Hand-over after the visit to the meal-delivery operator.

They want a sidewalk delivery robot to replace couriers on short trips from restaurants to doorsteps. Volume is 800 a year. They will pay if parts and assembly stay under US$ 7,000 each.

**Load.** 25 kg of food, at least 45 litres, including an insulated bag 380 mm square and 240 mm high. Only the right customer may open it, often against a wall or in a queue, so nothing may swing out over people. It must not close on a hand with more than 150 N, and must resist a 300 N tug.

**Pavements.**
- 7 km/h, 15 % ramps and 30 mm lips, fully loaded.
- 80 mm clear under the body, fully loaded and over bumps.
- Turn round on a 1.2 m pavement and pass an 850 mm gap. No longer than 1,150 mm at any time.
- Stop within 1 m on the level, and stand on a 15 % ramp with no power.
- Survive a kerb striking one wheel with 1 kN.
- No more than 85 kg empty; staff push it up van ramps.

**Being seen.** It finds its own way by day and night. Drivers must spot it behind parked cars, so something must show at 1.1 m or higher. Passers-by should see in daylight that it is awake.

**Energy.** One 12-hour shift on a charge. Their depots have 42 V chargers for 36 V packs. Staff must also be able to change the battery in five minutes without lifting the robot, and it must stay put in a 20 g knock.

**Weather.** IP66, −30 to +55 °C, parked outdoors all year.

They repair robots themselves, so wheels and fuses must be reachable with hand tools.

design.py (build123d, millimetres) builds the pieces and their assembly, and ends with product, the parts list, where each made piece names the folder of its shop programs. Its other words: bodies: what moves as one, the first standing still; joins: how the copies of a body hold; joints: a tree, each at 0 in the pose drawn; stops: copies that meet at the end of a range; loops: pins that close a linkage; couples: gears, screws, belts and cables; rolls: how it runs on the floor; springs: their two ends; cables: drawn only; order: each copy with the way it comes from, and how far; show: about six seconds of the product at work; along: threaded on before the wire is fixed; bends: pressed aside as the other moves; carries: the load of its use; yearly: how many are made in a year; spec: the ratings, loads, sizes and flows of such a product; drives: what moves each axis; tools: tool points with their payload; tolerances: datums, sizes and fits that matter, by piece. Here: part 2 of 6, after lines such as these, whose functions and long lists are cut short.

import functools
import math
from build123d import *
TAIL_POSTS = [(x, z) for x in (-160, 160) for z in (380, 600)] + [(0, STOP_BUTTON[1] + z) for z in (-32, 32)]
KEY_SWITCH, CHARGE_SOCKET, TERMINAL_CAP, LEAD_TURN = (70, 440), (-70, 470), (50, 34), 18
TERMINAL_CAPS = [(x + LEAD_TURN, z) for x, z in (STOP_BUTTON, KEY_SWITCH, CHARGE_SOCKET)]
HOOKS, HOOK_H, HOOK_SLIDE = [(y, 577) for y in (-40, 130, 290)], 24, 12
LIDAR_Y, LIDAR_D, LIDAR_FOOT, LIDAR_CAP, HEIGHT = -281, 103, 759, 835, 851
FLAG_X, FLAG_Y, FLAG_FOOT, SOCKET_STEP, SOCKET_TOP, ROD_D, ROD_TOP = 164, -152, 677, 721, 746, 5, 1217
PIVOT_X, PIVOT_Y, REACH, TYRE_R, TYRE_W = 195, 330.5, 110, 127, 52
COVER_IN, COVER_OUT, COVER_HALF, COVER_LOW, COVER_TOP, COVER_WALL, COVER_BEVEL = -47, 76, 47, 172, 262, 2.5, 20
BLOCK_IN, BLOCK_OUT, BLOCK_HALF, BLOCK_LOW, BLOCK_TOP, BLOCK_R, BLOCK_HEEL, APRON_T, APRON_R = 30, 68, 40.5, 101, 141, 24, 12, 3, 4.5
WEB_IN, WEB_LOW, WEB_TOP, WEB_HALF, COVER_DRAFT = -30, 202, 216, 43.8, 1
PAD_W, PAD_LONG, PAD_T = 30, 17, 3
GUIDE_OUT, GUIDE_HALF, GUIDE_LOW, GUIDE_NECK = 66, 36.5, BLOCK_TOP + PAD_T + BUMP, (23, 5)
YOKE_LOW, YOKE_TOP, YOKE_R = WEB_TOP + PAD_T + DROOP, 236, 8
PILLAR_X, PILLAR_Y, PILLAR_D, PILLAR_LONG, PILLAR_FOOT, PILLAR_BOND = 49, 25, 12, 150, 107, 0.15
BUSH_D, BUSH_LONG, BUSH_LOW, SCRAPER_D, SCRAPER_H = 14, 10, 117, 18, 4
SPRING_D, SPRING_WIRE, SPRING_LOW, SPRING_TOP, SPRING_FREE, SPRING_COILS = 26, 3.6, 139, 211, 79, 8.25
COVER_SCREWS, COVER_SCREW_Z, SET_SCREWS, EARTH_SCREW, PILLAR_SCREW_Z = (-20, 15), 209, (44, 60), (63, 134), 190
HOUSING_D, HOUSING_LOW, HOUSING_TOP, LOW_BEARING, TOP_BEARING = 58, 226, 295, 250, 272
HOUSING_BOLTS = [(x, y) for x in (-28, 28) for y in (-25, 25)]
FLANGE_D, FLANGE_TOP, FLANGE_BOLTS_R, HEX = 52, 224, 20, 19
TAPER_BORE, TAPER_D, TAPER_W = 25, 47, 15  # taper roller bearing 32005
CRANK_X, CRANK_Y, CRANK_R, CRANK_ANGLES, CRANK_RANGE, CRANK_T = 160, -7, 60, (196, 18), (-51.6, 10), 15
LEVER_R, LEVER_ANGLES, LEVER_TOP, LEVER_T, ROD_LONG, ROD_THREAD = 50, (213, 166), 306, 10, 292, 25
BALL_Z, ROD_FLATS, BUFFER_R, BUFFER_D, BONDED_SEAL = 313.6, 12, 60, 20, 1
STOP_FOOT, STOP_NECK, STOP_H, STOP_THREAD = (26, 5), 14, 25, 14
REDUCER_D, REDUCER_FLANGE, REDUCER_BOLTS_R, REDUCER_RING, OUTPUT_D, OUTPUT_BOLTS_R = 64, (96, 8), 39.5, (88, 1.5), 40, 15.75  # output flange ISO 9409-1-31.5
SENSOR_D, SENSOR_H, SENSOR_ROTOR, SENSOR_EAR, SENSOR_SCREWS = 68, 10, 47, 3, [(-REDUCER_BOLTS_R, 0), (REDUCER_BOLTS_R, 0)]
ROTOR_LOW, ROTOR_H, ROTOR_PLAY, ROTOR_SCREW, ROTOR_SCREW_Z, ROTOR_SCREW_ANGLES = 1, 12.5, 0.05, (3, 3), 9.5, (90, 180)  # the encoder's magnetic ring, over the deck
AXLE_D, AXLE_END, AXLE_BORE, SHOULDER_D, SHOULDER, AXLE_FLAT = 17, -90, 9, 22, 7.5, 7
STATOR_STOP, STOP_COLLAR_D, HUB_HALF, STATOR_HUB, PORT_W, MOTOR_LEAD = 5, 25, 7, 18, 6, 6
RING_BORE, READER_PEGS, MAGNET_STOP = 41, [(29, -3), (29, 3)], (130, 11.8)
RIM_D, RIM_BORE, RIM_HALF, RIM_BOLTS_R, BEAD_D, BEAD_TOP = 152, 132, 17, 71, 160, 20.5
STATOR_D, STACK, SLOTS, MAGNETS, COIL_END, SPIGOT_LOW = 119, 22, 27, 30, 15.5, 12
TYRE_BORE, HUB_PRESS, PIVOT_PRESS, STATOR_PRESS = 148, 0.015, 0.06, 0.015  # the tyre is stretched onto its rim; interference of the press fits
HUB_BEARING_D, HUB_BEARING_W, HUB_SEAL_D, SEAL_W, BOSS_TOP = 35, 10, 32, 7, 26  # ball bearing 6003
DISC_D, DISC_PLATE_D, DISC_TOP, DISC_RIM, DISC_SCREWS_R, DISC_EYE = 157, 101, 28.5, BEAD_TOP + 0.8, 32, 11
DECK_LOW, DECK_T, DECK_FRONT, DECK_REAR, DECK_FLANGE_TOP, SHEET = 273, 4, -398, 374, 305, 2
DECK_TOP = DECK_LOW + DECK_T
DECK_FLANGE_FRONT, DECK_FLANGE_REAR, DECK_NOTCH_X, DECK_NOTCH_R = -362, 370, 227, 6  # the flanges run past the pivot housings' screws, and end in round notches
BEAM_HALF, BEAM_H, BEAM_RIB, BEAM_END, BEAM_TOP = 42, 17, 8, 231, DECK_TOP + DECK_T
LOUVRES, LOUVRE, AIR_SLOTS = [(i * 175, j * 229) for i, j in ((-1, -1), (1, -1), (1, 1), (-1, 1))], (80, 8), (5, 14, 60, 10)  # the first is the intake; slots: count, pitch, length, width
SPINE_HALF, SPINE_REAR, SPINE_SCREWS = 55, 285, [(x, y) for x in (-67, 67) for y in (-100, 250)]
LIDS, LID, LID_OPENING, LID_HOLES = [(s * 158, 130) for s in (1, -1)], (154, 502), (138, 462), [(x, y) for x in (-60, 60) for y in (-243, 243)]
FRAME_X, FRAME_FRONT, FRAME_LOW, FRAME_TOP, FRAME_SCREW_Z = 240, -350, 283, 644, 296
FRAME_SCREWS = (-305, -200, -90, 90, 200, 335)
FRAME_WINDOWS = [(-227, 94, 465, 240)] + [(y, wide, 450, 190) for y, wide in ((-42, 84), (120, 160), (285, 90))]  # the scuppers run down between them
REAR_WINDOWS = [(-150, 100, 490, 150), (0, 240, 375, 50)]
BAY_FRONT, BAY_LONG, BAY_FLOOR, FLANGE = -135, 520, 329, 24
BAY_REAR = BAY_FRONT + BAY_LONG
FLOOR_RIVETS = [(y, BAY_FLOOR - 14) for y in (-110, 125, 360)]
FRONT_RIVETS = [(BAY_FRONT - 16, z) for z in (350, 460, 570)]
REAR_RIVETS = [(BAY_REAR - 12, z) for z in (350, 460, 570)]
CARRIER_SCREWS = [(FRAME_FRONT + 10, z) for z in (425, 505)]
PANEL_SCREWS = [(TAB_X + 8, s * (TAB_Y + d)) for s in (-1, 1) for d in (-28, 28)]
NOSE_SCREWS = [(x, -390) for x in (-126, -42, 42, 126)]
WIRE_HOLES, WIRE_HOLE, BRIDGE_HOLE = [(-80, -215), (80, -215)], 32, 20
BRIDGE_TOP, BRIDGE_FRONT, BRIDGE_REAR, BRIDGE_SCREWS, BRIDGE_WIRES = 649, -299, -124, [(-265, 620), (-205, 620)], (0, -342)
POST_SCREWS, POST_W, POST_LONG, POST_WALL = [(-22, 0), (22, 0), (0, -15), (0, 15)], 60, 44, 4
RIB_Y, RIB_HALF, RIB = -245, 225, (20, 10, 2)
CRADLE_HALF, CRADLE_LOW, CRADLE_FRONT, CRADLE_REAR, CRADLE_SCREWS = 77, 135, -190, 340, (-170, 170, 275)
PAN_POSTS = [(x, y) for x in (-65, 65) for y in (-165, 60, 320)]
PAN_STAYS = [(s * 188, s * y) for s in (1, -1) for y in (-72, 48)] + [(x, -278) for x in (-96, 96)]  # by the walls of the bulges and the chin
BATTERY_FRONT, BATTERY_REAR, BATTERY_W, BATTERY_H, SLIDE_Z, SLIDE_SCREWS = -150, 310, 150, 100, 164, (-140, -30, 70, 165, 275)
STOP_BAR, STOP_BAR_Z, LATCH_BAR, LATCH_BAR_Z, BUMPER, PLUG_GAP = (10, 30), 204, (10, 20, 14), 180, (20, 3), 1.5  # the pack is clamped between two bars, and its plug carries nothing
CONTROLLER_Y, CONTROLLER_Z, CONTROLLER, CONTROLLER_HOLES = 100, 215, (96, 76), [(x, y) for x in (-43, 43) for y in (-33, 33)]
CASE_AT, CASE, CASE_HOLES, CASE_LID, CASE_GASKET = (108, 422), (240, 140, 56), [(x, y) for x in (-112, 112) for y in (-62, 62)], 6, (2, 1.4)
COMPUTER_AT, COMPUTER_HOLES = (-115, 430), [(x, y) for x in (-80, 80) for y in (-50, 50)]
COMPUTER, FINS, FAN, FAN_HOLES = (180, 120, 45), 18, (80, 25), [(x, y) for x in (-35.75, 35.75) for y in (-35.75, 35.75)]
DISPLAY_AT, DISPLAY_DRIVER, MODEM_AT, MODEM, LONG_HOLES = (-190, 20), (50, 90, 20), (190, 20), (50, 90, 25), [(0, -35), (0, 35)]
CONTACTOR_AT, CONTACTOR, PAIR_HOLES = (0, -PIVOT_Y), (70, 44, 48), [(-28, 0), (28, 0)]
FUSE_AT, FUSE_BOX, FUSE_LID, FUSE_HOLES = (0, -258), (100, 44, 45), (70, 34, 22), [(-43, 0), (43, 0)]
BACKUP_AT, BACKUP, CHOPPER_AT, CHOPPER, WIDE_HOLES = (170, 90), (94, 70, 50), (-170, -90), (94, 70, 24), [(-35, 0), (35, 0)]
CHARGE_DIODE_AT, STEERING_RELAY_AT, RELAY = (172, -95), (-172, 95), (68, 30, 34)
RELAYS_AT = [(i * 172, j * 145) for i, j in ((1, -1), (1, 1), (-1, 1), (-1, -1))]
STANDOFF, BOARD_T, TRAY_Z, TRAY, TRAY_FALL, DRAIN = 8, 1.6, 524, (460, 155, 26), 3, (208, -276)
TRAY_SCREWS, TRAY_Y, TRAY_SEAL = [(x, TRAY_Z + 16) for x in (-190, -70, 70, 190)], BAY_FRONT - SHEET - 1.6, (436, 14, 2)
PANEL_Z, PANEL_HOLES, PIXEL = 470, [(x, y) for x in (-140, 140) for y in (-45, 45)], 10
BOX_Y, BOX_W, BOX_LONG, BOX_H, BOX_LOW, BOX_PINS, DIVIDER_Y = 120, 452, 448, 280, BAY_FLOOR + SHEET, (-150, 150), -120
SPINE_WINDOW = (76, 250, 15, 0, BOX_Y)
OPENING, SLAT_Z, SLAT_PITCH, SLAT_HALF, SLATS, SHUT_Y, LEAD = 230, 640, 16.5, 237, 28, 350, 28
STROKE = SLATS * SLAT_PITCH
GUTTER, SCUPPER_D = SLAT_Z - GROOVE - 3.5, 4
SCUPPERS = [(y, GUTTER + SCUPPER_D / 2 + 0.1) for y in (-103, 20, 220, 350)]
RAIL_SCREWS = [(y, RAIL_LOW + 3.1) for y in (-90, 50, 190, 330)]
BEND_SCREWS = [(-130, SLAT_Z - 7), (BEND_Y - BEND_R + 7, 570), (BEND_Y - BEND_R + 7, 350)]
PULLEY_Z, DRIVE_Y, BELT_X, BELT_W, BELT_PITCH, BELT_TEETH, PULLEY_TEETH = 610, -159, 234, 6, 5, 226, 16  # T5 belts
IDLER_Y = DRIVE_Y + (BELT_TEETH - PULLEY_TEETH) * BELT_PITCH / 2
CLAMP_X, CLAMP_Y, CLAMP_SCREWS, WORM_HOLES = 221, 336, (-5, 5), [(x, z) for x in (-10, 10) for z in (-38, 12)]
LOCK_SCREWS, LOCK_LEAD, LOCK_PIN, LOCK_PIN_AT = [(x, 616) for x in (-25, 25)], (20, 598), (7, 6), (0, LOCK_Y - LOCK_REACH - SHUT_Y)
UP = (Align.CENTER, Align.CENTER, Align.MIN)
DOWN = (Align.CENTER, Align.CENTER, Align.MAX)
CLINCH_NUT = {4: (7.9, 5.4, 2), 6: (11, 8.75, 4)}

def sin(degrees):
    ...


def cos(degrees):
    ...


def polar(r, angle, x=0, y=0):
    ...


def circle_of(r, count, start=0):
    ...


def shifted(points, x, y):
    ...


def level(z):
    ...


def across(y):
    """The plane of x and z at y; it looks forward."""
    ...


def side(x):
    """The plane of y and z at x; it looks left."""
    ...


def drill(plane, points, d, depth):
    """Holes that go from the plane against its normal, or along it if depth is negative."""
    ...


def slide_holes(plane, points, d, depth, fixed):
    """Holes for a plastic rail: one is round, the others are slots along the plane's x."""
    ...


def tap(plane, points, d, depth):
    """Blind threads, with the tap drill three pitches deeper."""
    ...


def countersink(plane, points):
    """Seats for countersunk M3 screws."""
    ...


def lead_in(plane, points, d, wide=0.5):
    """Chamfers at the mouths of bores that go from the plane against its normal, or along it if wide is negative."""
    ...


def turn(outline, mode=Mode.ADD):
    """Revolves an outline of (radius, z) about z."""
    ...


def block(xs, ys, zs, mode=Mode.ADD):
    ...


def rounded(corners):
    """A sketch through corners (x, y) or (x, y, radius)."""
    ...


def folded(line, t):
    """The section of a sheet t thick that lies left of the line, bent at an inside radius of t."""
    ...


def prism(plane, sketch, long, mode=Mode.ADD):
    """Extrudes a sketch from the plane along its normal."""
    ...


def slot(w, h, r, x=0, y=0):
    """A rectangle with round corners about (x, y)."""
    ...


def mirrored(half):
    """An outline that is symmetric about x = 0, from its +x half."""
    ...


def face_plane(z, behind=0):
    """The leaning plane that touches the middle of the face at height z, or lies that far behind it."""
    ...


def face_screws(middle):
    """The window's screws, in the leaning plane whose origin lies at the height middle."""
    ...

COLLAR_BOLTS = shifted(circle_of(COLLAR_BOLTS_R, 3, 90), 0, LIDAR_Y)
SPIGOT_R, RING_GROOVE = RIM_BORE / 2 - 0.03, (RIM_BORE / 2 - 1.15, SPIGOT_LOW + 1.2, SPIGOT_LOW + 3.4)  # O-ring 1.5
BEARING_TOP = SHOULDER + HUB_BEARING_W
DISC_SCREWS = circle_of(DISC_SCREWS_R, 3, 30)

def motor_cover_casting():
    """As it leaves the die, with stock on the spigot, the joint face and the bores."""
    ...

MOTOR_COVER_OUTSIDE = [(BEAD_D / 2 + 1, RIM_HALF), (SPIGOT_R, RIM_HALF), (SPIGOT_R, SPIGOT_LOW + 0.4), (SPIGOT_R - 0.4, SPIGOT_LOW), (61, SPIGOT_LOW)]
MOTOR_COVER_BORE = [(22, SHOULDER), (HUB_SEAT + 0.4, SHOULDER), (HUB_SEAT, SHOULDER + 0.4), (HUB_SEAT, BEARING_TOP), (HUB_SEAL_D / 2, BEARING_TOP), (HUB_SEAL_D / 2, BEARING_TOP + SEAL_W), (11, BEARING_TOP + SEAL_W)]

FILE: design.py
def make_motor_cover():
    r, low, high = RING_GROOVE
    with BuildPart() as cover:
        add(motor_cover_casting())
        turn(MOTOR_COVER_OUTSIDE + [(61, 0), (BEAD_D / 2 + 1, 0)], Mode.SUBTRACT)
        turn(MOTOR_COVER_BORE + [(11, 0), (22, 0)], Mode.SUBTRACT)
        turn([(r, low), (r + 2, low), (r + 2, high), (r, high)], Mode.SUBTRACT)
        turn([(RING_BORE / 2, 0), (RING_BORE / 2 + 3, 0), (RING_BORE / 2 + 3, COIL_END), (RING_BORE / 2, COIL_END)], Mode.SUBTRACT)  # seat of the encoder ring
        drill(level(BOSS_TOP), circle_of(RIM_BOLTS_R, 6), 4.5, 10)
        tap(level(BOSS_TOP), DISC_SCREWS, 3, 6.5)
    return cover.part


DISC_FILLET = 1.25  # inside corners, half the wall


def make_wheel_disc():
    out, plate = DISC_D / 2, DISC_PLATE_D / 2
    with BuildPart() as disc:
        with BuildSketch(Plane.XZ):
            add(rounded([(0, DISC_TOP - 0.7), (DISC_EYE - 0.7, DISC_TOP - 0.7), (DISC_EYE, DISC_TOP), (plate - 1.5, DISC_TOP, 2), (plate + 1.5, 24.9, 1), (62, 24.9, 3), (66, 26, 3), (out - 0.5, 26, 3), (out, DISC_RIM), (out - 2, DISC_RIM), (out - 2.3, 23.8, DISC_FILLET),
                         (66.4, 23.8, DISC_FILLET), (62.4, 22.8, 5), (plate + 0.4, 22.8, 3), (plate - 2.4, BOSS_TOP, DISC_FILLET), (0, BOSS_TOP)]))
        revolve(axis=Axis.Z)
        drill(level(DISC_TOP), DISC_SCREWS, 3.4, 5)
        countersink(level(DISC_TOP), DISC_SCREWS)
    return disc.part


BLOCK_FACE, BLOCK_BACK = BLOCK_OUT - REACH, BLOCK_IN - REACH
AXLE_TIP = BEARING_TOP + 0.5
AXLE_OUTLINE = [(7, AXLE_END), (8, AXLE_END + 1), (8, BLOCK_BACK + 3.5), (AXLE_D / 2 - 0.02, BLOCK_BACK + 4), (AXLE_D / 2 - 0.02, -BEARING_TOP - 1), (AXLE_D / 2, -BEARING_TOP), (AXLE_D / 2, -SHOULDER), (SHOULDER_D / 2 - 0.4, -SHOULDER), (SHOULDER_D / 2, 0.4 - SHOULDER),
                (SHOULDER_D / 2, STATOR_STOP), (STOP_COLLAR_D / 2, STATOR_STOP), (STOP_COLLAR_D / 2, HUB_HALF), (SHOULDER_D / 2, HUB_HALF), (SHOULDER_D / 2, SHOULDER),
                (AXLE_D / 2, SHOULDER), (AXLE_D / 2, AXLE_TIP - 0.5), (AXLE_D / 2 - 0.5, AXLE_TIP)]
FLAT_SPAN = (SET_SCREWS[0] - REACH - 6, SET_SCREWS[1] - REACH + 6)
KEY_W, KEY_LONG, KEY_Z = 5, 10, -1  # DIN 6885


def make_axle():
    with BuildPart() as axle:
        turn([(0, AXLE_END), *AXLE_OUTLINE, (0, AXLE_TIP)])
        drill(level(STATOR_STOP), [(0, 0)], AXLE_BORE, STATOR_STOP - AXLE_END)  # the motor's lead
        block((-10, 10), (AXLE_FLAT, 10), FLAT_SPAN, Mode.SUBTRACT)
        for y, wide, deep in ((SHOULDER_D / 2 - 3, KEY_W, -4), (0, PORT_W, SHOULDER_D)):  # the keyway, and the long port in which the lead's cores bend
            with BuildSketch(across(y)):
                with Locations((0, KEY_Z)):
                    SlotOverall(KEY_LONG, wide, rotation=90)
            extrude(amount=deep, mode=Mode.SUBTRACT)
    return axle.part


SLEEVE_LONG = -BEARING_TOP - BLOCK_FACE


def sleeve(shaft, d, long):
    bore, out = shaft / 2 + 0.03, d / 2
    with BuildPart() as tube:
        turn([(bore, 0), (out, 0), (out, long - 1), (out - 0.4, long), (bore + 0.3, long), (bore, long - 0.3)])
    return tube.part


def make_axle_sleeve():
    return sleeve(AXLE_D, SHOULDER_D, SLEEVE_LONG)


LATCH_R, LATCH_Z, LATCH, LATCH_ANGLES = 58.6, 7.5, (1.5, 4, 3.2), [270 + 3 * k * 360 / SLOTS for k in (-1, 0, 1)]  # three slots are 240 electrical degrees


def make_stator():
    r, tooth = STATOR_D / 2, 270 + 180 / SLOTS
    with BuildPart() as stator:
        Cylinder(41, STACK)
        with PolarLocations(r - 10, SLOTS, tooth):
            Box(21, 5, STACK)
        with PolarLocations(r - 1, SLOTS, tooth):
            Box(2.6, 11.6, STACK)  # pole shoes
        Cylinder(r, STACK, mode=Mode.INTERSECT)
        with PolarLocations(49.5, SLOTS, tooth):
            Box(14, 9, 2 * COIL_END)  # coils
        with Locations(*[Rot(0, 0, angle) * Pos(LATCH_R - LATCH[0] / 2, 0, LATCH_Z) for angle in LATCH_ANGLES]):
            Box(3, LATCH[1] + 0.1, STACK / 2 - LATCH_Z, align=(Align.MIN, Align.CENTER, Align.MIN), mode=Mode.SUBTRACT)  # notches for the Hall latches
        for s, hub in ((-1, HUB_HALF), (1, STATOR_STOP)):  # the carrier is a web on a hub
            turn([(STATOR_HUB, s * 2), (36, s * 2), (36, s * STACK), (0, s * STACK), (0, s * hub), (STATOR_HUB, s * hub)], Mode.SUBTRACT)
        drill(level(STACK), [(0, 0)], SHOULDER_D - STATOR_PRESS, 2 * STACK)
        lead_in(level(STATOR_STOP), [(0, 0)], SHOULDER_D - STATOR_PRESS)
        drill(level(STACK), [polar(27, angle) for angle in (180, 270, 360)], 16, 2 * STACK)  # the web stays whole behind the keyway
        drill(level(STACK).rotated((0, 0, 45)), READER_PEGS, 2.05, 2 * STACK)
        drill(Plane.XZ, [(0, 0)], PORT_W + 1, -STATOR_HUB - 4)
        block((-KEY_W / 2, KEY_W / 2), (0, SHOULDER_D / 2 + 2.3), (-STACK, STACK), Mode.SUBTRACT)
    return stator.part


def make_magnet_ring():
    with BuildPart() as ring:
        Cylinder(RIM_BORE / 2 - 0.03, STACK)
        Cylinder(STATOR_D / 2 + 0.6, 2 * SPIGOT_LOW, mode=Mode.SUBTRACT)
        with PolarLocations(STATOR_D / 2 + 1.3, MAGNETS):
            Box(3, 1.2, 2 * SPIGOT_LOW, mode=Mode.SUBTRACT)  # gaps between the magnets
    return ring.part


HALL_R, HALL_SPAN, HALL_T = (44, 61), 46, 1


def make_hall_board():
    with BuildPart() as board:
        with BuildSketch():
            with BuildLine():
                for r in HALL_R:
                    CenterArc((0, 0), r, 270 - HALL_SPAN, 2 * HALL_SPAN)
                for s in (-1, 1):
                    Line(*[polar(r, 270 + s * HALL_SPAN) for r in HALL_R])
            make_face()
        extrude(amount=HALL_T, dir=(0, 0, 1))
    return board.part


def make_hall_latch():
    with BuildPart() as latch:  # flat TO-92; it faces the magnets across the air gap, and its legs go up to the board
        Box(*LATCH, align=UP)
        with GridLocations(0, 1.27, 1, 3):
            Box(0.4, 0.45, COIL_END - LATCH_Z, align=UP)
    return latch.part


def make_encoder_reader():
    with BuildPart() as reader:
        block((25, 33), (-5, 5), (-13, -2))
        with Locations(*[(x, y, -2) for x, y in READER_PEGS]):
            Cylinder(1, 3, align=UP)
    return reader.part


def make_ring(bore, d, high):
    """Bearing rings, washers, spacers and encoder rings, standing on z = 0."""
    with BuildPart() as ring:
        Cylinder(d / 2, high, align=UP)
        if bore:
            drill(level(high), [(0, 0)], bore, high)
    return ring.part


def make_shaft_seal(shaft, d):
    r, out = shaft / 2, d / 2
    with BuildPart() as seal:
        turn([(r + 1.2, 0), (out, 0), (out, SEAL_W), (out - 1.4, SEAL_W), (out - 1.4, 2), (r + 2.2, 2), (r + 2.2, 6.5), (r + 1.4, 6.5), (r, 5), (r + 1.2, 2)])
    return seal.part


def make_lead_seal():
    bore, out = MOTOR_LEAD / 2, AXLE_BORE / 2 + 0.25
    with BuildPart() as seal:  # moulded on the lead: its shank seals and anchors it in the axle, and its taper leads it into the bend
        turn([(bore, 20), (out - 0.5, 20), (out, 19), (out, 0), (6, 0), (6, -2), (out, -2), (bore + 0.6, -12), (bore, -12)])
    return seal.part


def make_end_cap():
    out = HUB_SEAL_D / 2
    with BuildPart() as cap:
        turn([(0, SEAL_W), (out, SEAL_W), (out, 0), (out - 1.5, 0), (out - 1.5, SEAL_W - 1.5), (0, SEAL_W - 1.5)])
    return cap.part


def make_o_ring(bore, cord):
    with BuildPart() as ring:
        Torus((bore + cord) / 2, cord / 2)
    return ring.part


def make_key():
    with BuildPart() as key:
        with BuildSketch():
            SlotOverall(KEY_LONG, KEY_W)
        extrude(amount=KEY_W)
    return key.part


# ---------------------------------------------------------------- Arms, about the pivot's axis at floor level; +x is outboard

PILLARS, SPRING_SEAT = [(PILLAR_X, s * PILLAR_Y) for s in (-1, 1)], SPRING_D + 1.5
PILLAR_SCREWS = [(y, PILLAR_SCREW_Z) for _, y in PILLARS]


def carrier_section():
    """A block and a yoke, joined by two aprons. The spring slides into the groove of the block."""
    inside = BLOCK_HALF - APRON_T
    with BuildSketch() as section:
        add(rounded(mirrored([(BLOCK_HALF, BLOCK_LOW, BLOCK_R), (BLOCK_HALF, YOKE_TOP, YOKE_R)])))
        add(rounded(mirrored([(inside, BLOCK_TOP, APRON_R), (inside, YOKE_LOW, APRON_R)])), mode=Mode.SUBTRACT)
        add(slot(SPRING_D + 2 * APRON_R, 4 * APRON_R, APRON_R, 0, SPRING_LOW + 2 * APRON_R), mode=Mode.SUBTRACT)
    return section.sketch


def make_wheel_carrier():
    with BuildPart() as carrier:
        prism(side(BLOCK_IN), carrier_section(), BLOCK_OUT - BLOCK_IN)
        prism(across(BLOCK_HALF), rounded([(BLOCK_IN, BLOCK_LOW, BLOCK_HEEL), (BLOCK_OUT, BLOCK_LOW), (BLOCK_OUT, YOKE_TOP), (BLOCK_IN, YOKE_TOP)]), 2 * BLOCK_HALF, Mode.INTERSECT)
        drill(side(BLOCK_OUT), [(0, TYRE_R)], AXLE_D, BLOCK_OUT - BLOCK_IN)
        lead_in(side(BLOCK_OUT), [(0, TYRE_R)], AXLE_D)
        drill(level(YOKE_TOP), PILLARS, BUSH_D, YOKE_TOP - BLOCK_LOW)
        lead_in(level(YOKE_TOP), PILLARS, BUSH_D, 0.4)
        drill(level(BUSH_LOW), PILLARS, SCRAPER_D, BUSH_LOW - BLOCK_LOW)
        drill(level(TYRE_R), [(x, 0) for x in SET_SCREWS], 8, TYRE_R - BLOCK_LOW)
        tap(across(BLOCK_HALF), [EARTH_SCREW], 4, -7)  # a bare screw is the earth point for the motor's insulation test
    return carrier.part


KNUCKLE_SECTION = [(WEB_IN, WEB_LOW, 1), (BLOCK_IN, WEB_LOW, 3), (BLOCK_IN, GUIDE_LOW, 1), (GUIDE_OUT, GUIDE_LOW, 1), (GUIDE_OUT, WEB_TOP, 1), (WEB_IN, WEB_TOP, 1)]
FLANGE_BOLTS, PILOT_D, COUNTERBORE = circle_of(FLANGE_BOLTS_R, 4, 45), 20, 6.2


def make_knuckle():
    ends = [(WEB_HALF + (COVER_SCREW_Z - z) * sin(COVER_DRAFT) / cos(COVER_DRAFT), z) for z in (GUIDE_LOW, WEB_TOP)]  # they lean with the cover's walls
    neck, r = GUIDE_NECK
    with BuildPart() as knuckle:
        prism(across(COVER_HALF), rounded(KNUCKLE_SECTION), 2 * COVER_HALF)
        prism(side(WEB_IN), rounded(mirrored(ends)), GUIDE_OUT - WEB_IN, Mode.INTERSECT)
        for s in (-1, 1):  # room for the carrier's aprons
            prism(level(GUIDE_LOW), slot(2 * GUIDE_OUT, 4 * r, r, neck + GUIDE_OUT, s * (GUIDE_HALF + 2 * r)), WEB_TOP - GUIDE_LOW, Mode.SUBTRACT)
        drill(level(WEB_TOP), PILLARS, PILLAR_D + PILLAR_BOND, WEB_TOP - GUIDE_LOW)
        lead_in(level(WEB_TOP), PILLARS, PILLAR_D + PILLAR_BOND)
        drill(side(GUIDE_OUT), PILLAR_SCREWS, 6, GUIDE_OUT - PILLAR_X)
        drill(level(GUIDE_LOW), [(PILLAR_X, 0)], SPRING_SEAT, GUIDE_LOW - SPRING_TOP)
        drill(level(WEB_TOP), [(0, 0)], PILOT_D, WEB_TOP - WEB_LOW)
        lead_in(level(WEB_TOP), [(0, 0)], PILOT_D)
        drill(level(WEB_TOP), FLANGE_BOLTS, 6.6, WEB_TOP - WEB_LOW)
        drill(level(WEB_LOW), FLANGE_BOLTS, 11, -COUNTERBORE)
        for s in (-1, 1):
            tap(across(-s * (WEB_HALF + 0.1)), [(x, COVER_SCREW_Z) for x in COVER_SCREWS], 4, s * 9)
    return knuckle.part


def make_stop_pad():
    with BuildPart() as pad:  # it hugs the pillar, and keeps grit out of the bush under it
        prism(Plane.XY, slot(PAD_W, PAD_LONG, 3), PAD_T)
        drill(level(PAD_T), [(0, 0)], PILLAR_D, PAD_T)
    return pad.part


def make_spring():
    return make_ring(SPRING_D - 2 * SPRING_WIRE, SPRING_D, SPRING_TOP - SPRING_LOW)


def arm_cover_body(inset=0):
    a, b, half = COVER_IN + inset, COVER_OUT - inset, COVER_HALF - inset
    with BuildPart() as body:
        plan = rounded([(a, -half, 18 - inset), (b, -half, 13 - inset), (b, half, 13 - inset), (a, half, 18 - inset)])
        extrude(level(COVER_LOW) * plan, amount=COVER_TOP - COVER_LOW - inset, dir=(0, 0, 1), taper=COVER_DRAFT)
        fillet(body.edges().group_by(Axis.Z)[-1], 11 - inset)
    return body.part


COVER_CHIN = Plane((COVER_IN + COVER_BEVEL, 0, COVER_LOW), z_dir=(1, 0, 1))


def arm_cover_moulding():
    with BuildPart() as cover:
        add(arm_cover_body())
        add(arm_cover_body(COVER_WALL), mode=Mode.SUBTRACT)
        split(bisect_by=COVER_CHIN, keep=Keep.TOP)
        drill(level(COVER_TOP), [(0, 0)], HOUSING_D + 3, 2 * COVER_WALL)
    return cover.part


def make_arm_cover():
    with BuildPart() as cover:
        add(arm_cover_moulding())
        drill(across(-COVER_HALF), [(x, COVER_SCREW_Z) for x in COVER_SCREWS], 4.5, 2 * COVER_HALF)
    return cover.part


HOUSING_BORE, EAR_R, CUP_SEAT = 41, 7, (TAPER_D - PIVOT_PRESS) / 2


def housing_section():
    """The extruded profile: a tube with four ears."""
    with BuildSketch() as section:
        Circle(HOUSING_D / 2 + 1)
        with Locations(*[Pos(x * 0.8, y * 0.8) * Rot(0, 0, math.degrees(math.atan2(y, x))) for x, y in HOUSING_BOLTS]):
            SlotCenterToCenter(0.4 * math.hypot(*HOUSING_BOLTS[0]), 2 * EAR_R)
        Circle(HOUSING_BORE / 2, mode=Mode.SUBTRACT)
    return section.sketch


def make_pivot_housing():
    out, seat = HOUSING_D / 2, CUP_SEAT
    with BuildPart() as housing:
        prism(level(HOUSING_LOW), housing_section(), HOUSING_TOP - HOUSING_LOW)
        turn([(out - 1, HOUSING_LOW), (out, HOUSING_LOW + 1), (out, BEAM_TOP), (50, BEAM_TOP), (50, HOUSING_LOW)], Mode.SUBTRACT)
        for mouth, floor, s in ((HOUSING_LOW, LOW_BEARING, 1), (HOUSING_TOP, TOP_BEARING, -1)):
            turn([(0, mouth), (seat + 0.6, mouth), (seat, mouth + s), (seat, floor), (0, floor)], Mode.SUBTRACT)
        drill(level(HOUSING_TOP), HOUSING_BOLTS, 6, HOUSING_TOP - BEAM_TOP)
    return housing.part


HEX_LOW, HEX_TOP, SHAFT_TOP, SHAFT_SHOULDER = LEVER_TOP - LEVER_T - 0.5, LEVER_TOP - 2.5, LEVER_TOP + 18, LOW_BEARING - TAPER_W
RELIEF_D = 13.7  # DIN 76, for M16 x 1.5
SHAFT_OUTLINE = [(7, SHAFT_TOP), (8, SHAFT_TOP - 1), (8, HEX_TOP), (10.8, HEX_TOP), (10.8, HEX_LOW), (TAPER_BORE / 2 - 0.5, HEX_LOW), (TAPER_BORE / 2, HEX_LOW - 0.5), (TAPER_BORE / 2, SHAFT_SHOULDER), (14.4, SHAFT_SHOULDER), (15, SHAFT_SHOULDER - 1.5),
                 (15, FLANGE_TOP), (FLANGE_D / 2 - 0.5, FLANGE_TOP), (FLANGE_D / 2, FLANGE_TOP - 0.5), (FLANGE_D / 2, WEB_TOP), (PILOT_D / 2 - 0.02, WEB_TOP), (PILOT_D / 2 - 0.02, WEB_TOP - 4.5), (PILOT_D / 2 - 0.5, WEB_TOP - 5)]


def make_pivot_shaft():
    with BuildPart() as shaft:
        turn([(0, SHAFT_TOP), *SHAFT_OUTLINE, (0, WEB_TOP - 5)])
        turn([(RELIEF_D / 2, HEX_TOP), (9, HEX_TOP), (9, LEVER_TOP), (RELIEF_D / 2, LEVER_TOP)], Mode.SUBTRACT)
        with BuildSketch(level(HEX_LOW)):
            Circle(TAPER_BORE)
            RegularPolygon(HEX / 2, 6, major_radius=False, mode=Mode.SUBTRACT)
        extrude(amount=HEX_TOP - HEX_LOW, mode=Mode.SUBTRACT)
        drill(level(FLANGE_TOP), FLANGE_BOLTS, 6, FLANGE_TOP - WEB_TOP)
    return shaft.part


# The nut is drawn to 80 N m, and clamps lever, sleeve, cones and spacer on the shaft's shoulder. The spacer is chosen by length, and alone sets the bearings' preload.
SEAL_SHAFT, SPACER_LONG, PIVOT_SLEEVE_LONG = 30, TOP_BEARING - LOW_BEARING, LEVER_TOP - LEVER_T - TOP_BEARING - TAPER_W


def make_pivot_spacer():
    return sleeve(TAPER_BORE, SEAL_SHAFT, SPACER_LONG)


def make_pivot_sleeve():
    return sleeve(TAPER_BORE, SEAL_SHAFT, PIVOT_SLEEVE_LONG)


def make_taper_cup():
    with BuildPart() as cup:
        turn([(18.7, 0), (TAPER_D / 2 - 0.6, 0), (TAPER_D / 2, 0.6), (TAPER_D / 2, 11.5), (22, 11.5)])
    return cup.part


def make_taper_cone():
    with BuildPart() as cone:  # the inner ring with its cage of rollers
        turn([(TAPER_BORE / 2, 0), (15, 0), (15, 1.5), (19.09, 1.5), (21.96, 11.5), (18, 13), (18, TAPER_W), (TAPER_BORE / 2 + 0.6, TAPER_W), (TAPER_BORE / 2, TAPER_W - 0.6)])
    return cone.part


def make_bush(bore, d, long, flange):
    with BuildPart() as bush:
        turn([(bore / 2, 1), (flange / 2, 1), (flange / 2, 0), (d / 2, 0), (d / 2, 1.6 - long), (d / 2 - 0.4, 1 - long), (bore / 2, 1 - long)])
    return bush.part


def link(hub, arms, t):
    """A hub with tapped eyes at arms (radius, angle)."""
    with BuildPart() as plate:
        with BuildSketch():
            Circle(hub)
            for r, angle in arms:
                lean = math.degrees(math.acos((hub - 11) / r))
                x, y = polar(r, angle)
                Polygon(polar(hub, angle - lean), polar(11, angle - lean, x, y), polar(11, angle + lean, x, y), polar(hub, angle + lean), align=None)
                with Locations((x, y)):
                    Circle(11)
        extrude(amount=t)
        drill(level(t), [polar(*arm) for arm in arms], 8, t)
    return plate.part


LEVER_HUB, LEVER_MOUTH = 19, 21


def lever_hexagon():
    with BuildSketch() as hexagon:
        RegularPolygon(HEX / 2 + 0.05, 6, major_radius=False)
    return hexagon.sketch


def lever(angle):
    with BuildPart() as plate:
        add(link(LEVER_HUB, [(LEVER_R, angle)], LEVER_T))
        prism(Plane.XY, lever_hexagon(), LEVER_T, Mode.SUBTRACT)
        lead_in(Plane.XY, [(0, 0)], HEX, (HEX - LEVER_MOUTH) / 2)
    return plate.part


def make_inner_rod_lever():
    return lever(LEVER_ANGLES[0])


def make_outer_rod_lever():
    return lever(LEVER_ANGLES[1])


CRANK_HUB, (CRANK_DOWEL, *CRANK_BOLTS) = 22, circle_of(OUTPUT_BOLTS_R, 8)
DIAMOND_PIN = (5, 10, 6, 1.5, 0.02, 0.03)  # diameter, shank, head, width of the lands, the shank's interference in the crank, the head's play in the output flange


def make_crank():
    with BuildPart() as crank:
        add(link(CRANK_HUB, [(CRANK_R, a) for a in CRANK_ANGLES], CRANK_T))
        drill(level(CRANK_T), CRANK_BOLTS, 5.5, CRANK_T)
        for at, d in ((CRANK_DOWEL, 5), ((0, 0), PILOT_D)):
            drill(level(CRANK_T), [at], d, CRANK_T)
            lead_in(Plane.XY, [at], d, -0.5)
    return crank.part


ROD_RELIEF = (6.4, 2.5)


def make_steering_rod():
    neck, wide = ROD_RELIEF
    end = [(0, 0), (3.2, 0), (4, 0.8), (4, ROD_THREAD - wide), (neck / 2, ROD_THREAD - wide), (neck / 2, ROD_THREAD), (0, ROD_THREAD)]
    with BuildPart() as rod:  # a turnbuckle: the thread at its far end is left-handed
        with BuildSketch(level(ROD_THREAD)):
            RegularPolygon(ROD_FLATS / 2, 6, major_radius=False)
        extrude(amount=ROD_LONG - 2 * ROD_THREAD)
        turn(end)
        turn([(r, ROD_LONG - z) for r, z in end])
    return rod.part


def make_rod_end():
    with BuildPart() as end:  # ISO 12240-4, M8; the shank points along +x
        Cylinder(11, 9)
        with BuildSketch(side(9)):
            Circle(6.25)
        extrude(amount=22)
        with BuildSketch(side(31)):
            RegularPolygon(7, 6, major_radius=False)
        extrude(amount=5)
        drill(side(36), [(0, 0)], 8, 16)
        Sphere(7.97, mode=Mode.SUBTRACT)
    return end.part


def make_rod_end_ball():
    with BuildPart() as ball:
        Sphere(7.94)
        Box(20, 20, 12, mode=Mode.INTERSECT)
        drill(level(6), [(0, 0)], 8, 12)
    return ball.part


REDUCER_BOLTS, CRANK_LOW = [polar(REDUCER_BOLTS_R, s * angle) for s in (1, -1) for angle in (45, 90, 135)], LEVER_TOP - CRANK_T - DECK_LOW
RING_DEPTH = 1.15


def make_steering_motor():
    (flange, thick), r = REDUCER_FLANGE, sum(REDUCER_RING) / 2
    with BuildPart() as motor:  # z = 0 is its flange, which seals on the deck outside all its holes
        Cylinder(flange / 2, thick, align=DOWN)
        Cylinder(REDUCER_D / 2, 62, align=DOWN)
        prism(level(-132), slot(60, 60, 12), 70)
        Cylinder(22, 146, align=DOWN)  # Hall sensors
        Cylinder(REDUCER_D / 2, 3, align=UP)  # pilot
        turn([(r - 1.05, 0), (r - 1.05, -RING_DEPTH), (r + 1.05, -RING_DEPTH), (r + 1.05, 0)], Mode.SUBTRACT)
        drill(level(3), [(0, 0)], OUTPUT_D + 0.1, 23)
        drill(Plane.XY, REDUCER_BOLTS, 5, thick - 1)
        drill(Plane.XY, SENSOR_SCREWS, 4, thick - 1)
    return motor.part


def make_steering_output():
    pilot = PILOT_D / 2 - 0.02
    with BuildPart() as flange:
        turn([(0, -20), (OUTPUT_D / 2, -20), (OUTPUT_D / 2, CRANK_LOW - 0.5), (OUTPUT_D / 2 - 0.5, CRANK_LOW), (pilot, CRANK_LOW), (pilot, CRANK_LOW + 3.5), (pilot - 0.5, CRANK_LOW + 4), (0, CRANK_LOW + 4)])
        drill(level(CRANK_LOW), CRANK_BOLTS, 5, 11)
        drill(level(CRANK_LOW), [CRANK_DOWEL], DIAMOND_PIN[0], DIAMOND_PIN[2] + 1)
    return flange.part


def make_steering_encoder():
    with BuildPart() as encoder:  # on the deck, round the gearbox's output shaft; it covers the pilot's hole
        Cylinder(SENSOR_D / 2, SENSOR_H, align=UP)
        with BuildSketch():
            SlotCenterToCenter(math.dist(*SENSOR_SCREWS), 10)
        extrude(amount=SENSOR_EAR)
        drill(level(SENSOR_H), [(0, 0)], SENSOR_ROTOR + 0.6, SENSOR_H)
        drill(level(SENSOR_EAR), SENSOR_SCREWS, 4.8, SENSOR_EAR)
    return encoder.part


def rotor_screws(r):
    """The planes that look outward along the set screws of the encoder's ring, r from its axis."""
    return [Plane((*polar(r, angle), ROTOR_SCREW_Z), (0, 0, 1), (*polar(1, angle), 0)) for angle in ROTOR_SCREW_ANGLES]


def make_steering_encoder_rotor():
    with BuildPart() as rotor:  # it slips onto the output shaft, and two set screws above its track hold it: nothing is pressed against the gearbox's bearings
        Cylinder(SENSOR_ROTOR / 2, ROTOR_H, align=UP)
        chamfer(rotor.edges().sort_by(Axis.Z)[-1], 0.5)
        drill(level(ROTOR_H), [(0, 0)], OUTPUT_D + ROTOR_PLAY, ROTOR_H)
        lead_in(Plane.XY, [(0, 0)], OUTPUT_D + ROTOR_PLAY, -0.5)
        for plane in rotor_screws(SENSOR_ROTOR / 2):
            drill(plane.offset(1), [(0, 0)], ROTOR_SCREW[0], SENSOR_ROTOR / 2)
    return rotor.part


STOP_OUTLINE = [(STOP_NECK / 2 - 1, STOP_H), (STOP_NECK / 2, STOP_H - 1), (STOP_NECK / 2, STOP_FOOT[1]), (STOP_FOOT[0] / 2 - 0.5, STOP_FOOT[1]), (STOP_FOOT[0] / 2, STOP_FOOT[1] - 0.5), (STOP_FOOT[0] / 2, 0)]


def make_steering_stop():
    with BuildPart() as stop:  # a post on a wide foot, under a rubber buffer
        turn([(0, STOP_H), *STOP_OUTLINE, (0, 0)])
        tap(Plane.XY, [(0, 0)], 8, -STOP_THREAD)
    return stop.part


FLANK = math.degrees(math.acos((CRANK_HUB - 11) / CRANK_R))
BUFFER_LEAD = FLANK - math.degrees(math.acos((CRANK_HUB + BUFFER_D / 2) / BUFFER_R)) + 2  # the crank meets them 2 deg past its range
BUFFERS = [polar(BUFFER_R, CRANK_ANGLES[0] + end + s * BUFFER_LEAD, CRANK_X, CRANK_Y) for end, s in zip(CRANK_RANGE, (-1, 1))]


# ---------------------------------------------------------------- Frame

def both_sides(points):
    """Points of the left side, and the same turned round for the right."""
    return [(s * x, s * y) for s in (1, -1) for x, y in points]


PIVOTS = both_sides([(PIVOT_X, -PIVOT_Y), (PIVOT_X, PIVOT_Y)])

CRADLE_BOLTS = [(s * (CRADLE_HALF + 16), y) for s in (1, -1) for y in CRADLE_SCREWS]
PLUG_SCREWS, PLUG_BACK, PLUG_FOOT = [(x, BATTERY_FRONT - 14) for x in (-30, 30)], BATTERY_FRONT - 25, CRADLE_LOW + SHEET + 2
STOP_BAR_Y, LATCH_BAR_Y = BATTERY_FRONT - BUMPER[1] - STOP_BAR[0] / 2, BATTERY_REAR + 3
STOP_BAR_SCREWS = [(STOP_BAR_Y, STOP_BAR_Z + z) for z in (-8, 8)]
SIDE_SCREWS = [(s * x, y) for s in (1, -1) for x, y in PANEL_SCREWS]
DECK_TAPS = CRADLE_BOLTS + SPINE_SCREWS + SIDE_SCREWS + NOSE_SCREWS
CONTACTOR_SCREWS = shifted(PAIR_HOLES, *CONTACTOR_AT)
UNIT_SCREWS = shifted(FUSE_HOLES, *FUSE_AT) + [p for at in (BACKUP_AT, CHOPPER_AT) for p in shifted(WIDE_HOLES, *at)] + [p for at in RELAYS_AT + [STEERING_RELAY_AT, CHARGE_DIODE_AT] for p in shifted(PAIR_HOLES, *at)] + PAN_STAYS
LOUVRE_SCREWS = [p for at in LOUVRES for p in shifted(FAN_HOLES, *at)]


def make_deck():
    with BuildPart() as deck:
        prism(across(DECK_REAR), folded([(-FRAME_X, DECK_FLANGE_TOP), (-FRAME_X, DECK_LOW), (FRAME_X, DECK_LOW), (FRAME_X, DECK_FLANGE_TOP)], DECK_T), DECK_REAR - DECK_FRONT)
        plan = [(150, DECK_FRONT, 10), (205, -385, 10), (DECK_NOTCH_X, DECK_FLANGE_FRONT, DECK_NOTCH_R), (250, DECK_FLANGE_FRONT),
                (250, DECK_FLANGE_REAR), (DECK_NOTCH_X, DECK_FLANGE_REAR, DECK_NOTCH_R), (220, DECK_REAR, 8)]
        prism(level(DECK_LOW), rounded(mirrored(plan)), 40, Mode.INTERSECT)
        for points, d in ((PIVOTS, HOUSING_D + 0.4), ([p for at in PIVOTS for p in shifted(HOUSING_BOLTS, *at)], 6.6), (both_sides([(CRANK_X, CRANK_Y)]), REDUCER_D + 0.3), (both_sides(shifted(REDUCER_BOLTS, CRANK_X, CRANK_Y)), 5.5),
                          (both_sides(BUFFERS), 8.4), (DECK_TAPS, 4), (WIRE_HOLES, WIRE_HOLE), (CONTACTOR_SCREWS + UNIT_SCREWS + LOUVRE_SCREWS + both_sides(shifted(SENSOR_SCREWS, CRANK_X, CRANK_Y)), 4.5), ([DRAIN], 10.2)):
            drill(level(DECK_TOP), points, d, DECK_T)
        count, pitch, long, wide = AIR_SLOTS
        with BuildSketch(level(DECK_LOW)):
            with Locations(*LOUVRES), GridLocations(pitch, 0, count, 1):
                SlotOverall(long, wide, rotation=90)
        extrude(amount=DECK_T, mode=Mode.SUBTRACT)
        prism(level(DECK_LOW), slot(FUSE_LID[0] + 1, FUSE_LID[1] + 1, 4, *FUSE_AT), DECK_T, Mode.SUBTRACT)
        for s in (-1, 1):
            drill(side(s * FRAME_X), [(y, FRAME_SCREW_Z) for y in FRAME_SCREWS], 4, s * DECK_T)
    return deck.part


BEAM_SECTION = mirrored([(BEAM_HALF, 0, 0.5), (BEAM_HALF, BEAM_H, 1), (BEAM_HALF - BEAM_RIB, BEAM_H, 1), (BEAM_HALF - BEAM_RIB, DECK_T, 1.5)])
BEAM_CORNER, BEAM_PIVOTS = [(BEAM_END, BEAM_HALF - 14), (BEAM_END - 17, BEAM_HALF)], [(s * PIVOT_X, 0) for s in (-1, 1)]
BEAM_BOLTS = [p for at in BEAM_PIVOTS for p in shifted(HOUSING_BOLTS, *at)]


def make_axle_beam():
    with BuildPart() as beam:  # between the deck and the housings of one end; it takes the wheels' moment across the body
        prism(side(-BEAM_END), rounded(BEAM_SECTION), 2 * BEAM_END)
        prism(Plane.XY, rounded(mirrored([(x, -y) for x, y in BEAM_CORNER[::-1]] + BEAM_CORNER)), BEAM_H, Mode.INTERSECT)
        for points, d in ((BEAM_PIVOTS, HOUSING_D + 0.4), (BEAM_BOLTS, 6.6), (PAIR_HOLES, 5)):
            drill(level(DECK_T), points, d, DECK_T)
    return beam.part


def make_floor_beam():
    out, foot, top = SPINE_HALF - SHEET, SPINE_HALF + 21, BAY_FLOOR - 2 * SHEET
    with BuildPart() as beam:  # it stands on the deck, and keeps the laden floor clear of the cranks
        prism(across(SPINE_REAR), folded([(-foot, DECK_TOP), (-out, DECK_TOP), (-out, top), (out, top), (out, DECK_TOP), (foot, DECK_TOP)], SHEET), SPINE_REAR - BAY_FRONT - SHEET)
        prism(level(top), slot(*SPINE_WINDOW), SHEET, Mode.SUBTRACT)
        drill(level(top), [(0, BOX_Y + y) for y in BOX_PINS], CLINCH_NUT[6][1], -SHEET)
        drill(level(DECK_TOP), SPINE_SCREWS, 4.8, -SHEET)
    return beam.part


def make_cradle():
    out, foot = CRADLE_HALF + SHEET, CRADLE_HALF + 26
    line = [(-foot, DECK_LOW - SHEET), (-out, DECK_LOW - SHEET), (-out, CRADLE_LOW), (out, CRADLE_LOW), (out, DECK_LOW - SHEET), (foot, DECK_LOW - SHEET)]
    thick, _, tab = LATCH_BAR
    front, back, low = LATCH_BAR_Y - 0.6, LATCH_BAR_Y + thick, LATCH_BAR_Z - tab / 2
    hook = [(front, low), (back, low), (back, low + tab, 2), (CRADLE_REAR, low + tab), (CRADLE_REAR, low + 2 * tab + 2), (front, low + 2 * tab + 2, 1)]
    with BuildPart() as cradle:
        prism(across(CRADLE_REAR), folded(line, SHEET), CRADLE_REAR - CRADLE_FRONT)
        for y in (-52, 175):
            prism(level(CRADLE_LOW), slot(84, 170, 15, 0, y), SHEET, Mode.SUBTRACT)
        prism(side(-out), slot(110, 56, 15, 230, 218), 2 * out, Mode.SUBTRACT)
        prism(side(-out), rounded(hook), 2 * out, Mode.SUBTRACT)  # the latch bar goes in from behind, and drops
        drill(level(DECK_LOW), CRADLE_BOLTS, 4.8, SHEET)
        drill(level(CRADLE_LOW), PAN_POSTS, CLINCH_NUT[4][1], -SHEET)
        for controller in CONTROLLERS:
            drill(Plane(controller), CONTROLLER_HOLES, 4.2, STANDOFF)
        slide_holes(side(out), [(y, SLIDE_Z) for y in SLIDE_SCREWS], 3.2, 2 * out, fixed=2)
        drill(side(out), STOP_BAR_SCREWS, 5.5, 2 * out)
        drill(level(CRADLE_LOW), PLUG_SCREWS, 8, -SHEET)
    return cradle.part


def make_battery_stop():
    with BuildPart() as bar:  # flat bar; it takes the pack's 1600 N in a crash at 20 g
        prism(side(-CRADLE_HALF), slot(*STOP_BAR, 0, STOP_BAR_Y, STOP_BAR_Z), 2 * CRADLE_HALF)
        for s in (-1, 1):
            tap(side(s * CRADLE_HALF), STOP_BAR_SCREWS, 5, s * 12)
    return bar.part


def make_battery_latch():
    thick, high, tab = LATCH_BAR
    shoulder, end = CRADLE_HALF - 0.5, CRADLE_HALF + SHEET + 0.8
    with BuildPart() as bar:  # its thumb screw presses the pack onto the bumpers, and the bar into the hooks of the cradle
        prism(Plane.XY, rounded(mirrored([(shoulder, -high / 2), (shoulder, -tab / 2), (end, -tab / 2, 1), (end, tab / 2, 1), (shoulder, tab / 2), (shoulder, high / 2)])), thick)
        drill(level(thick), [(0, 0)], 6, thick)
    return bar.part


SLIDE_W, SLIDE_H, SLIDE_TIP, SLIDE_TAPER = 9, 10, 3, 20
SLIDE_NOSE = [(BATTERY_REAR - SLIDE_TAPER, SLIDE_H / 2), (BATTERY_REAR, SLIDE_TIP / 2)]


def make_battery_slide():
    half = [(BATTERY_FRONT, SLIDE_H / 2), *SLIDE_NOSE]
    with BuildPart() as slide:  # its pointed end finds the pack's groove
        prism(side(CRADLE_HALF - SLIDE_W), rounded([(y, SLIDE_Z + s * z) for s in (-1, 1) for y, z in half[::-s]]), SLIDE_W)
        drill(side(CRADLE_HALF), [(y, SLIDE_Z) for y in SLIDE_SCREWS], 2.3, SLIDE_W)
    return slide.part


RIVETS = FLOOR_RIVETS + FRONT_RIVETS + REAR_RIVETS
END_SWITCHES = [(y, PULLEY_Z - 2) for y in (CLAMP_Y, CLAMP_Y - STROKE)]


def make_side_frame():
    rear = BAY_REAR + SHEET
    with BuildPart() as frame:
        prism(Plane.YZ, rounded([(FRAME_FRONT, FRAME_LOW, 8), (rear, FRAME_LOW, 8), (rear, FRAME_TOP, 8), (FRAME_FRONT, FRAME_TOP, 25)]), SHEET)
        for y, wide, z, high in FRAME_WINDOWS:
            prism(Plane.YZ, slot(wide, high, 20, y, z), SHEET, Mode.SUBTRACT)
        with BuildSketch(Plane.YZ):
            with Locations((IDLER_Y, PULLEY_Z)):
                SlotCenterToCenter(4, 5.3)  # tensions the belt
            with Locations(*shifted(HOOKS, HOOK_SLIDE / 2 - 1, 0)):
                RectangleRounded(HOOK_SLIDE + 8, HOOK_H + 5, 2)
        extrude(amount=SHEET, mode=Mode.SUBTRACT)
        slide_holes(side(SHEET), RAIL_SCREWS, 3.4, SHEET, fixed=1)
        for points, d in (([(y, FRAME_SCREW_Z) for y in FRAME_SCREWS], 4.8), (RIVETS, 4.1), (BEND_SCREWS, 3.4), (SCUPPERS, SCUPPER_D + 2), (BRIDGE_SCREWS, CLINCH_NUT[4][1]), (CARRIER_SCREWS, 4.5), ([(DRIVE_Y, PULLEY_Z)], 10), (END_SWITCHES, 4)):
            drill(side(SHEET), points, d, SHEET)
    return frame.part


LID_SCREWS = [p for at in LIDS for p in shifted(LID_HOLES, *at)]


def make_bay_floor():
    low = BAY_FLOOR - FLANGE
    with BuildPart() as floor:
        prism(across(BAY_REAR), folded([(FRAME_X, low + 1), (FRAME_X, BAY_FLOOR), (-FRAME_X, BAY_FLOOR), (-FRAME_X, low + 1)], SHEET), BAY_LONG)
        drill(side(FRAME_X), FLOOR_RIVETS, 4.1, 2 * FRAME_X)
        drill(level(BAY_FLOOR), [(0, BOX_Y + y) for y in BOX_PINS], 7, SHEET)
        prism(level(BAY_FLOOR), slot(*SPINE_WINDOW), -SHEET, Mode.SUBTRACT)
        for at in LIDS:  # to the cranks, the rods and their ball screws
            prism(level(BAY_FLOOR), slot(*LID_OPENING, 12, *at), -SHEET, Mode.SUBTRACT)
        drill(level(BAY_FLOOR), LID_SCREWS, CLINCH_NUT[4][1], SHEET)
    return floor.part


def make_floor_lid():
    with BuildPart() as lid:
        prism(Plane.XY, slot(*LID, 6), SHEET)
        drill(level(SHEET), LID_HOLES, 4.5, SHEET)
    return lid.part


def bulkhead(y, rivets, top, notch):
    """A cross wall whose rear face lies at y, with its flanges forward."""
    low = BAY_FLOOR - SHEET
    with BuildPart() as wall:
        prism(level(low), folded([(FRAME_X, y - FLANGE - 2), (FRAME_X, y), (-FRAME_X, y), (-FRAME_X, y - FLANGE - 2)], SHEET), top - low)
        prism(across(y), rounded(mirrored([(FRAME_X - 6, low), (FRAME_X - 6, low + 6), (FRAME_X + 1, low + 6), (FRAME_X + 1, 588), (notch, 588, 1), (notch, top, 3)])), 2 * FLANGE, Mode.INTERSECT)
        drill(side(FRAME_X), rivets, 4.1, 2 * FRAME_X)
    return wall.part


COMPUTER_SCREWS = shifted(COMPUTER_HOLES, *COMPUTER_AT) + shifted(CASE_HOLES, *CASE_AT)


def make_front_bulkhead():
    with BuildPart() as wall:
        add(bulkhead(BAY_FRONT, FRONT_RIVETS, SLAT_Z - 8, OPENING - 1))
        drill(across(BAY_FRONT), COMPUTER_SCREWS + shifted(WORM_HOLES, 0, PULLEY_Z) + TRAY_SCREWS, 4.5, -SHEET)
        prism(across(BAY_FRONT), slot(CASE[0] - 50, CASE[1] - 40, 20, *CASE_AT), SHEET, Mode.SUBTRACT)  # the control case covers it
    return wall.part


def make_rear_bulkhead():
    with BuildPart() as wall:
        add(bulkhead(BAY_REAR + SHEET, REAR_RIVETS, SLAT_Z, OPENING - 1))
        drill(across(BAY_REAR), TAIL_POSTS, CLINCH_NUT[4][1], SHEET)
        drill(across(BAY_REAR), TERMINAL_CAPS, TERMINAL_CAP[0], SHEET)
        drill(across(BAY_REAR), LOCK_SCREWS, 4.5, SHEET)
        drill(across(BAY_REAR), [LOCK_LEAD], 8, SHEET)
        for x, wide, z, high in REAR_WINDOWS:
            prism(across(BAY_REAR), slot(wide, high, 20, x, z), -SHEET, Mode.SUBTRACT)
    return wall.part


CARRIER, FACE_POSTS = face_plane(PANEL_Z, 42), face_screws(PANEL_Z)


def make_face_carrier():
    out = FRAME_X + 2 * SHEET
    with BuildPart() as carrier:  # built on its web's front face, which leans with the face
        prism(across(60), folded([(out, -60), (out, 0), (-out, 0), (-out, -60)], SHEET), 120)
        for x, y in FACE_POSTS[1::2]:  # ears for the window's upper posts
            prism(level(-SHEET), rounded([(x - 45, 50), (x + 45, 50), (x + 12, y + 12, 10), (x - 12, y + 12, 10)]), SHEET)
        prism(level(-SHEET), slot(220, 76, 12), SHEET, Mode.SUBTRACT)
        drill(Plane.XY, FACE_POSTS, CLINCH_NUT[4][1], SHEET)
        drill(Plane.XY, PANEL_HOLES, 3.4, SHEET)
        drill(Plane.XY, shifted(LONG_HOLES, *DISPLAY_AT) + shifted(LONG_HOLES, *MODEM_AT), 4.5, SHEET)
        drill(side(out), [(p.Y, p.Z) for p in (CARRIER.to_local_coords(Vector(0, y, z)) for y, z in CARRIER_SCREWS)], 4.5, 2 * out)
    return carrier.part


TRAY_FLOOR = Plane((0, TRAY_Y, TRAY_Z), (1, 0, 0), (0, -sin(TRAY_FALL), cos(TRAY_FALL)))  # it falls toward the drain by its walls' draft
TRAY_BACK = Plane(TRAY_FLOOR.location.inverse() * across(TRAY_Y).location)
DRAIN_TOP = round(TRAY_Z + SHEET + (DRAIN[1] - TRAY_FLOOR.origin.Y) * sin(TRAY_FALL))
TRAY_DRAIN = tuple(TRAY_FLOOR.to_local_coords(Vector(*DRAIN, DRAIN_TOP - SHEET / 2)))[:2]


def tray_body(inset=0, high=TRAY[2]):
    wide, long, _ = TRAY
    grow = inset * (sin(TRAY_FALL) - 1)
    with BuildPart() as body:
        extrude(level(inset) * slot(wide + 2 * grow, long + 2 * grow, 12 + grow, 0, -long / 2), amount=high - inset, dir=(0, 0, 1), taper=-TRAY_FALL)
        fillet(body.edges().group_by(Axis.Z)[0], 6 - inset)
    return body.part


def make_drain_tray():
    with BuildPart() as tray:  # under the opening curtain and the flag's socket, over the electronics
        add(tray_body())
        add(tray_body(SHEET, TRAY[2] + 1), mode=Mode.SUBTRACT)
        drill(TRAY_BACK.offset(-1), TRAY_SCREWS, 6, -2 * SHEET)
        drill(level(SHEET), [TRAY_DRAIN], 10.2, SHEET)
    return tray.part


def make_tray_seal():
    with BuildPart() as seal:  # it leads what runs down the bulkhead into the tray; its screws pierce it
        Box(*TRAY_SEAL, align=UP)
        drill(Plane.XY, [(x, 0) for x, _ in TRAY_SCREWS], 4.1, -TRAY_SEAL[2])
    return seal.part


def make_lidar_bridge():
    out, low = FRAME_X + 2 * SHEET, BRIDGE_SCREWS[0][1] - 9
    with BuildPart() as bridge:
        prism(across(BRIDGE_REAR), folded([(out, low), (out, BRIDGE_TOP), (-out, BRIDGE_TOP), (-out, low)], SHEET), 250)
        plan = [(70, -356, 15), (70, BRIDGE_FRONT, 4), (250, BRIDGE_FRONT), (250, -180), (238, -180), (238, BRIDGE_REAR, 8)]
        prism(level(low), rounded(mirrored(plan)), BRIDGE_TOP - low, Mode.INTERSECT)
        drill(side(out), BRIDGE_SCREWS, 4.5, 2 * out)
        for points, d in ((COLLAR_BOLTS + shifted(POST_SCREWS, 0, LIDAR_Y), 4.5), ([(FLAG_X, FLAG_Y)], 5.5), ([BRIDGE_WIRES], BRIDGE_HOLE)):
            drill(level(BRIDGE_TOP), points, d, SHEET)
    return bridge.part


def make_bridge_rib():
    wide, high, wall = RIB
    with BuildPart() as rib:  # rectangular tube, bonded on the bridge behind the lidar
        Box(2 * RIB_HALF, wide, high)
        Box(2 * RIB_HALF, wide - 2 * wall, high - 2 * wall, mode=Mode.SUBTRACT)
    return rib.part


POST_H = LIDAR_FOOT - BRIDGE_TOP
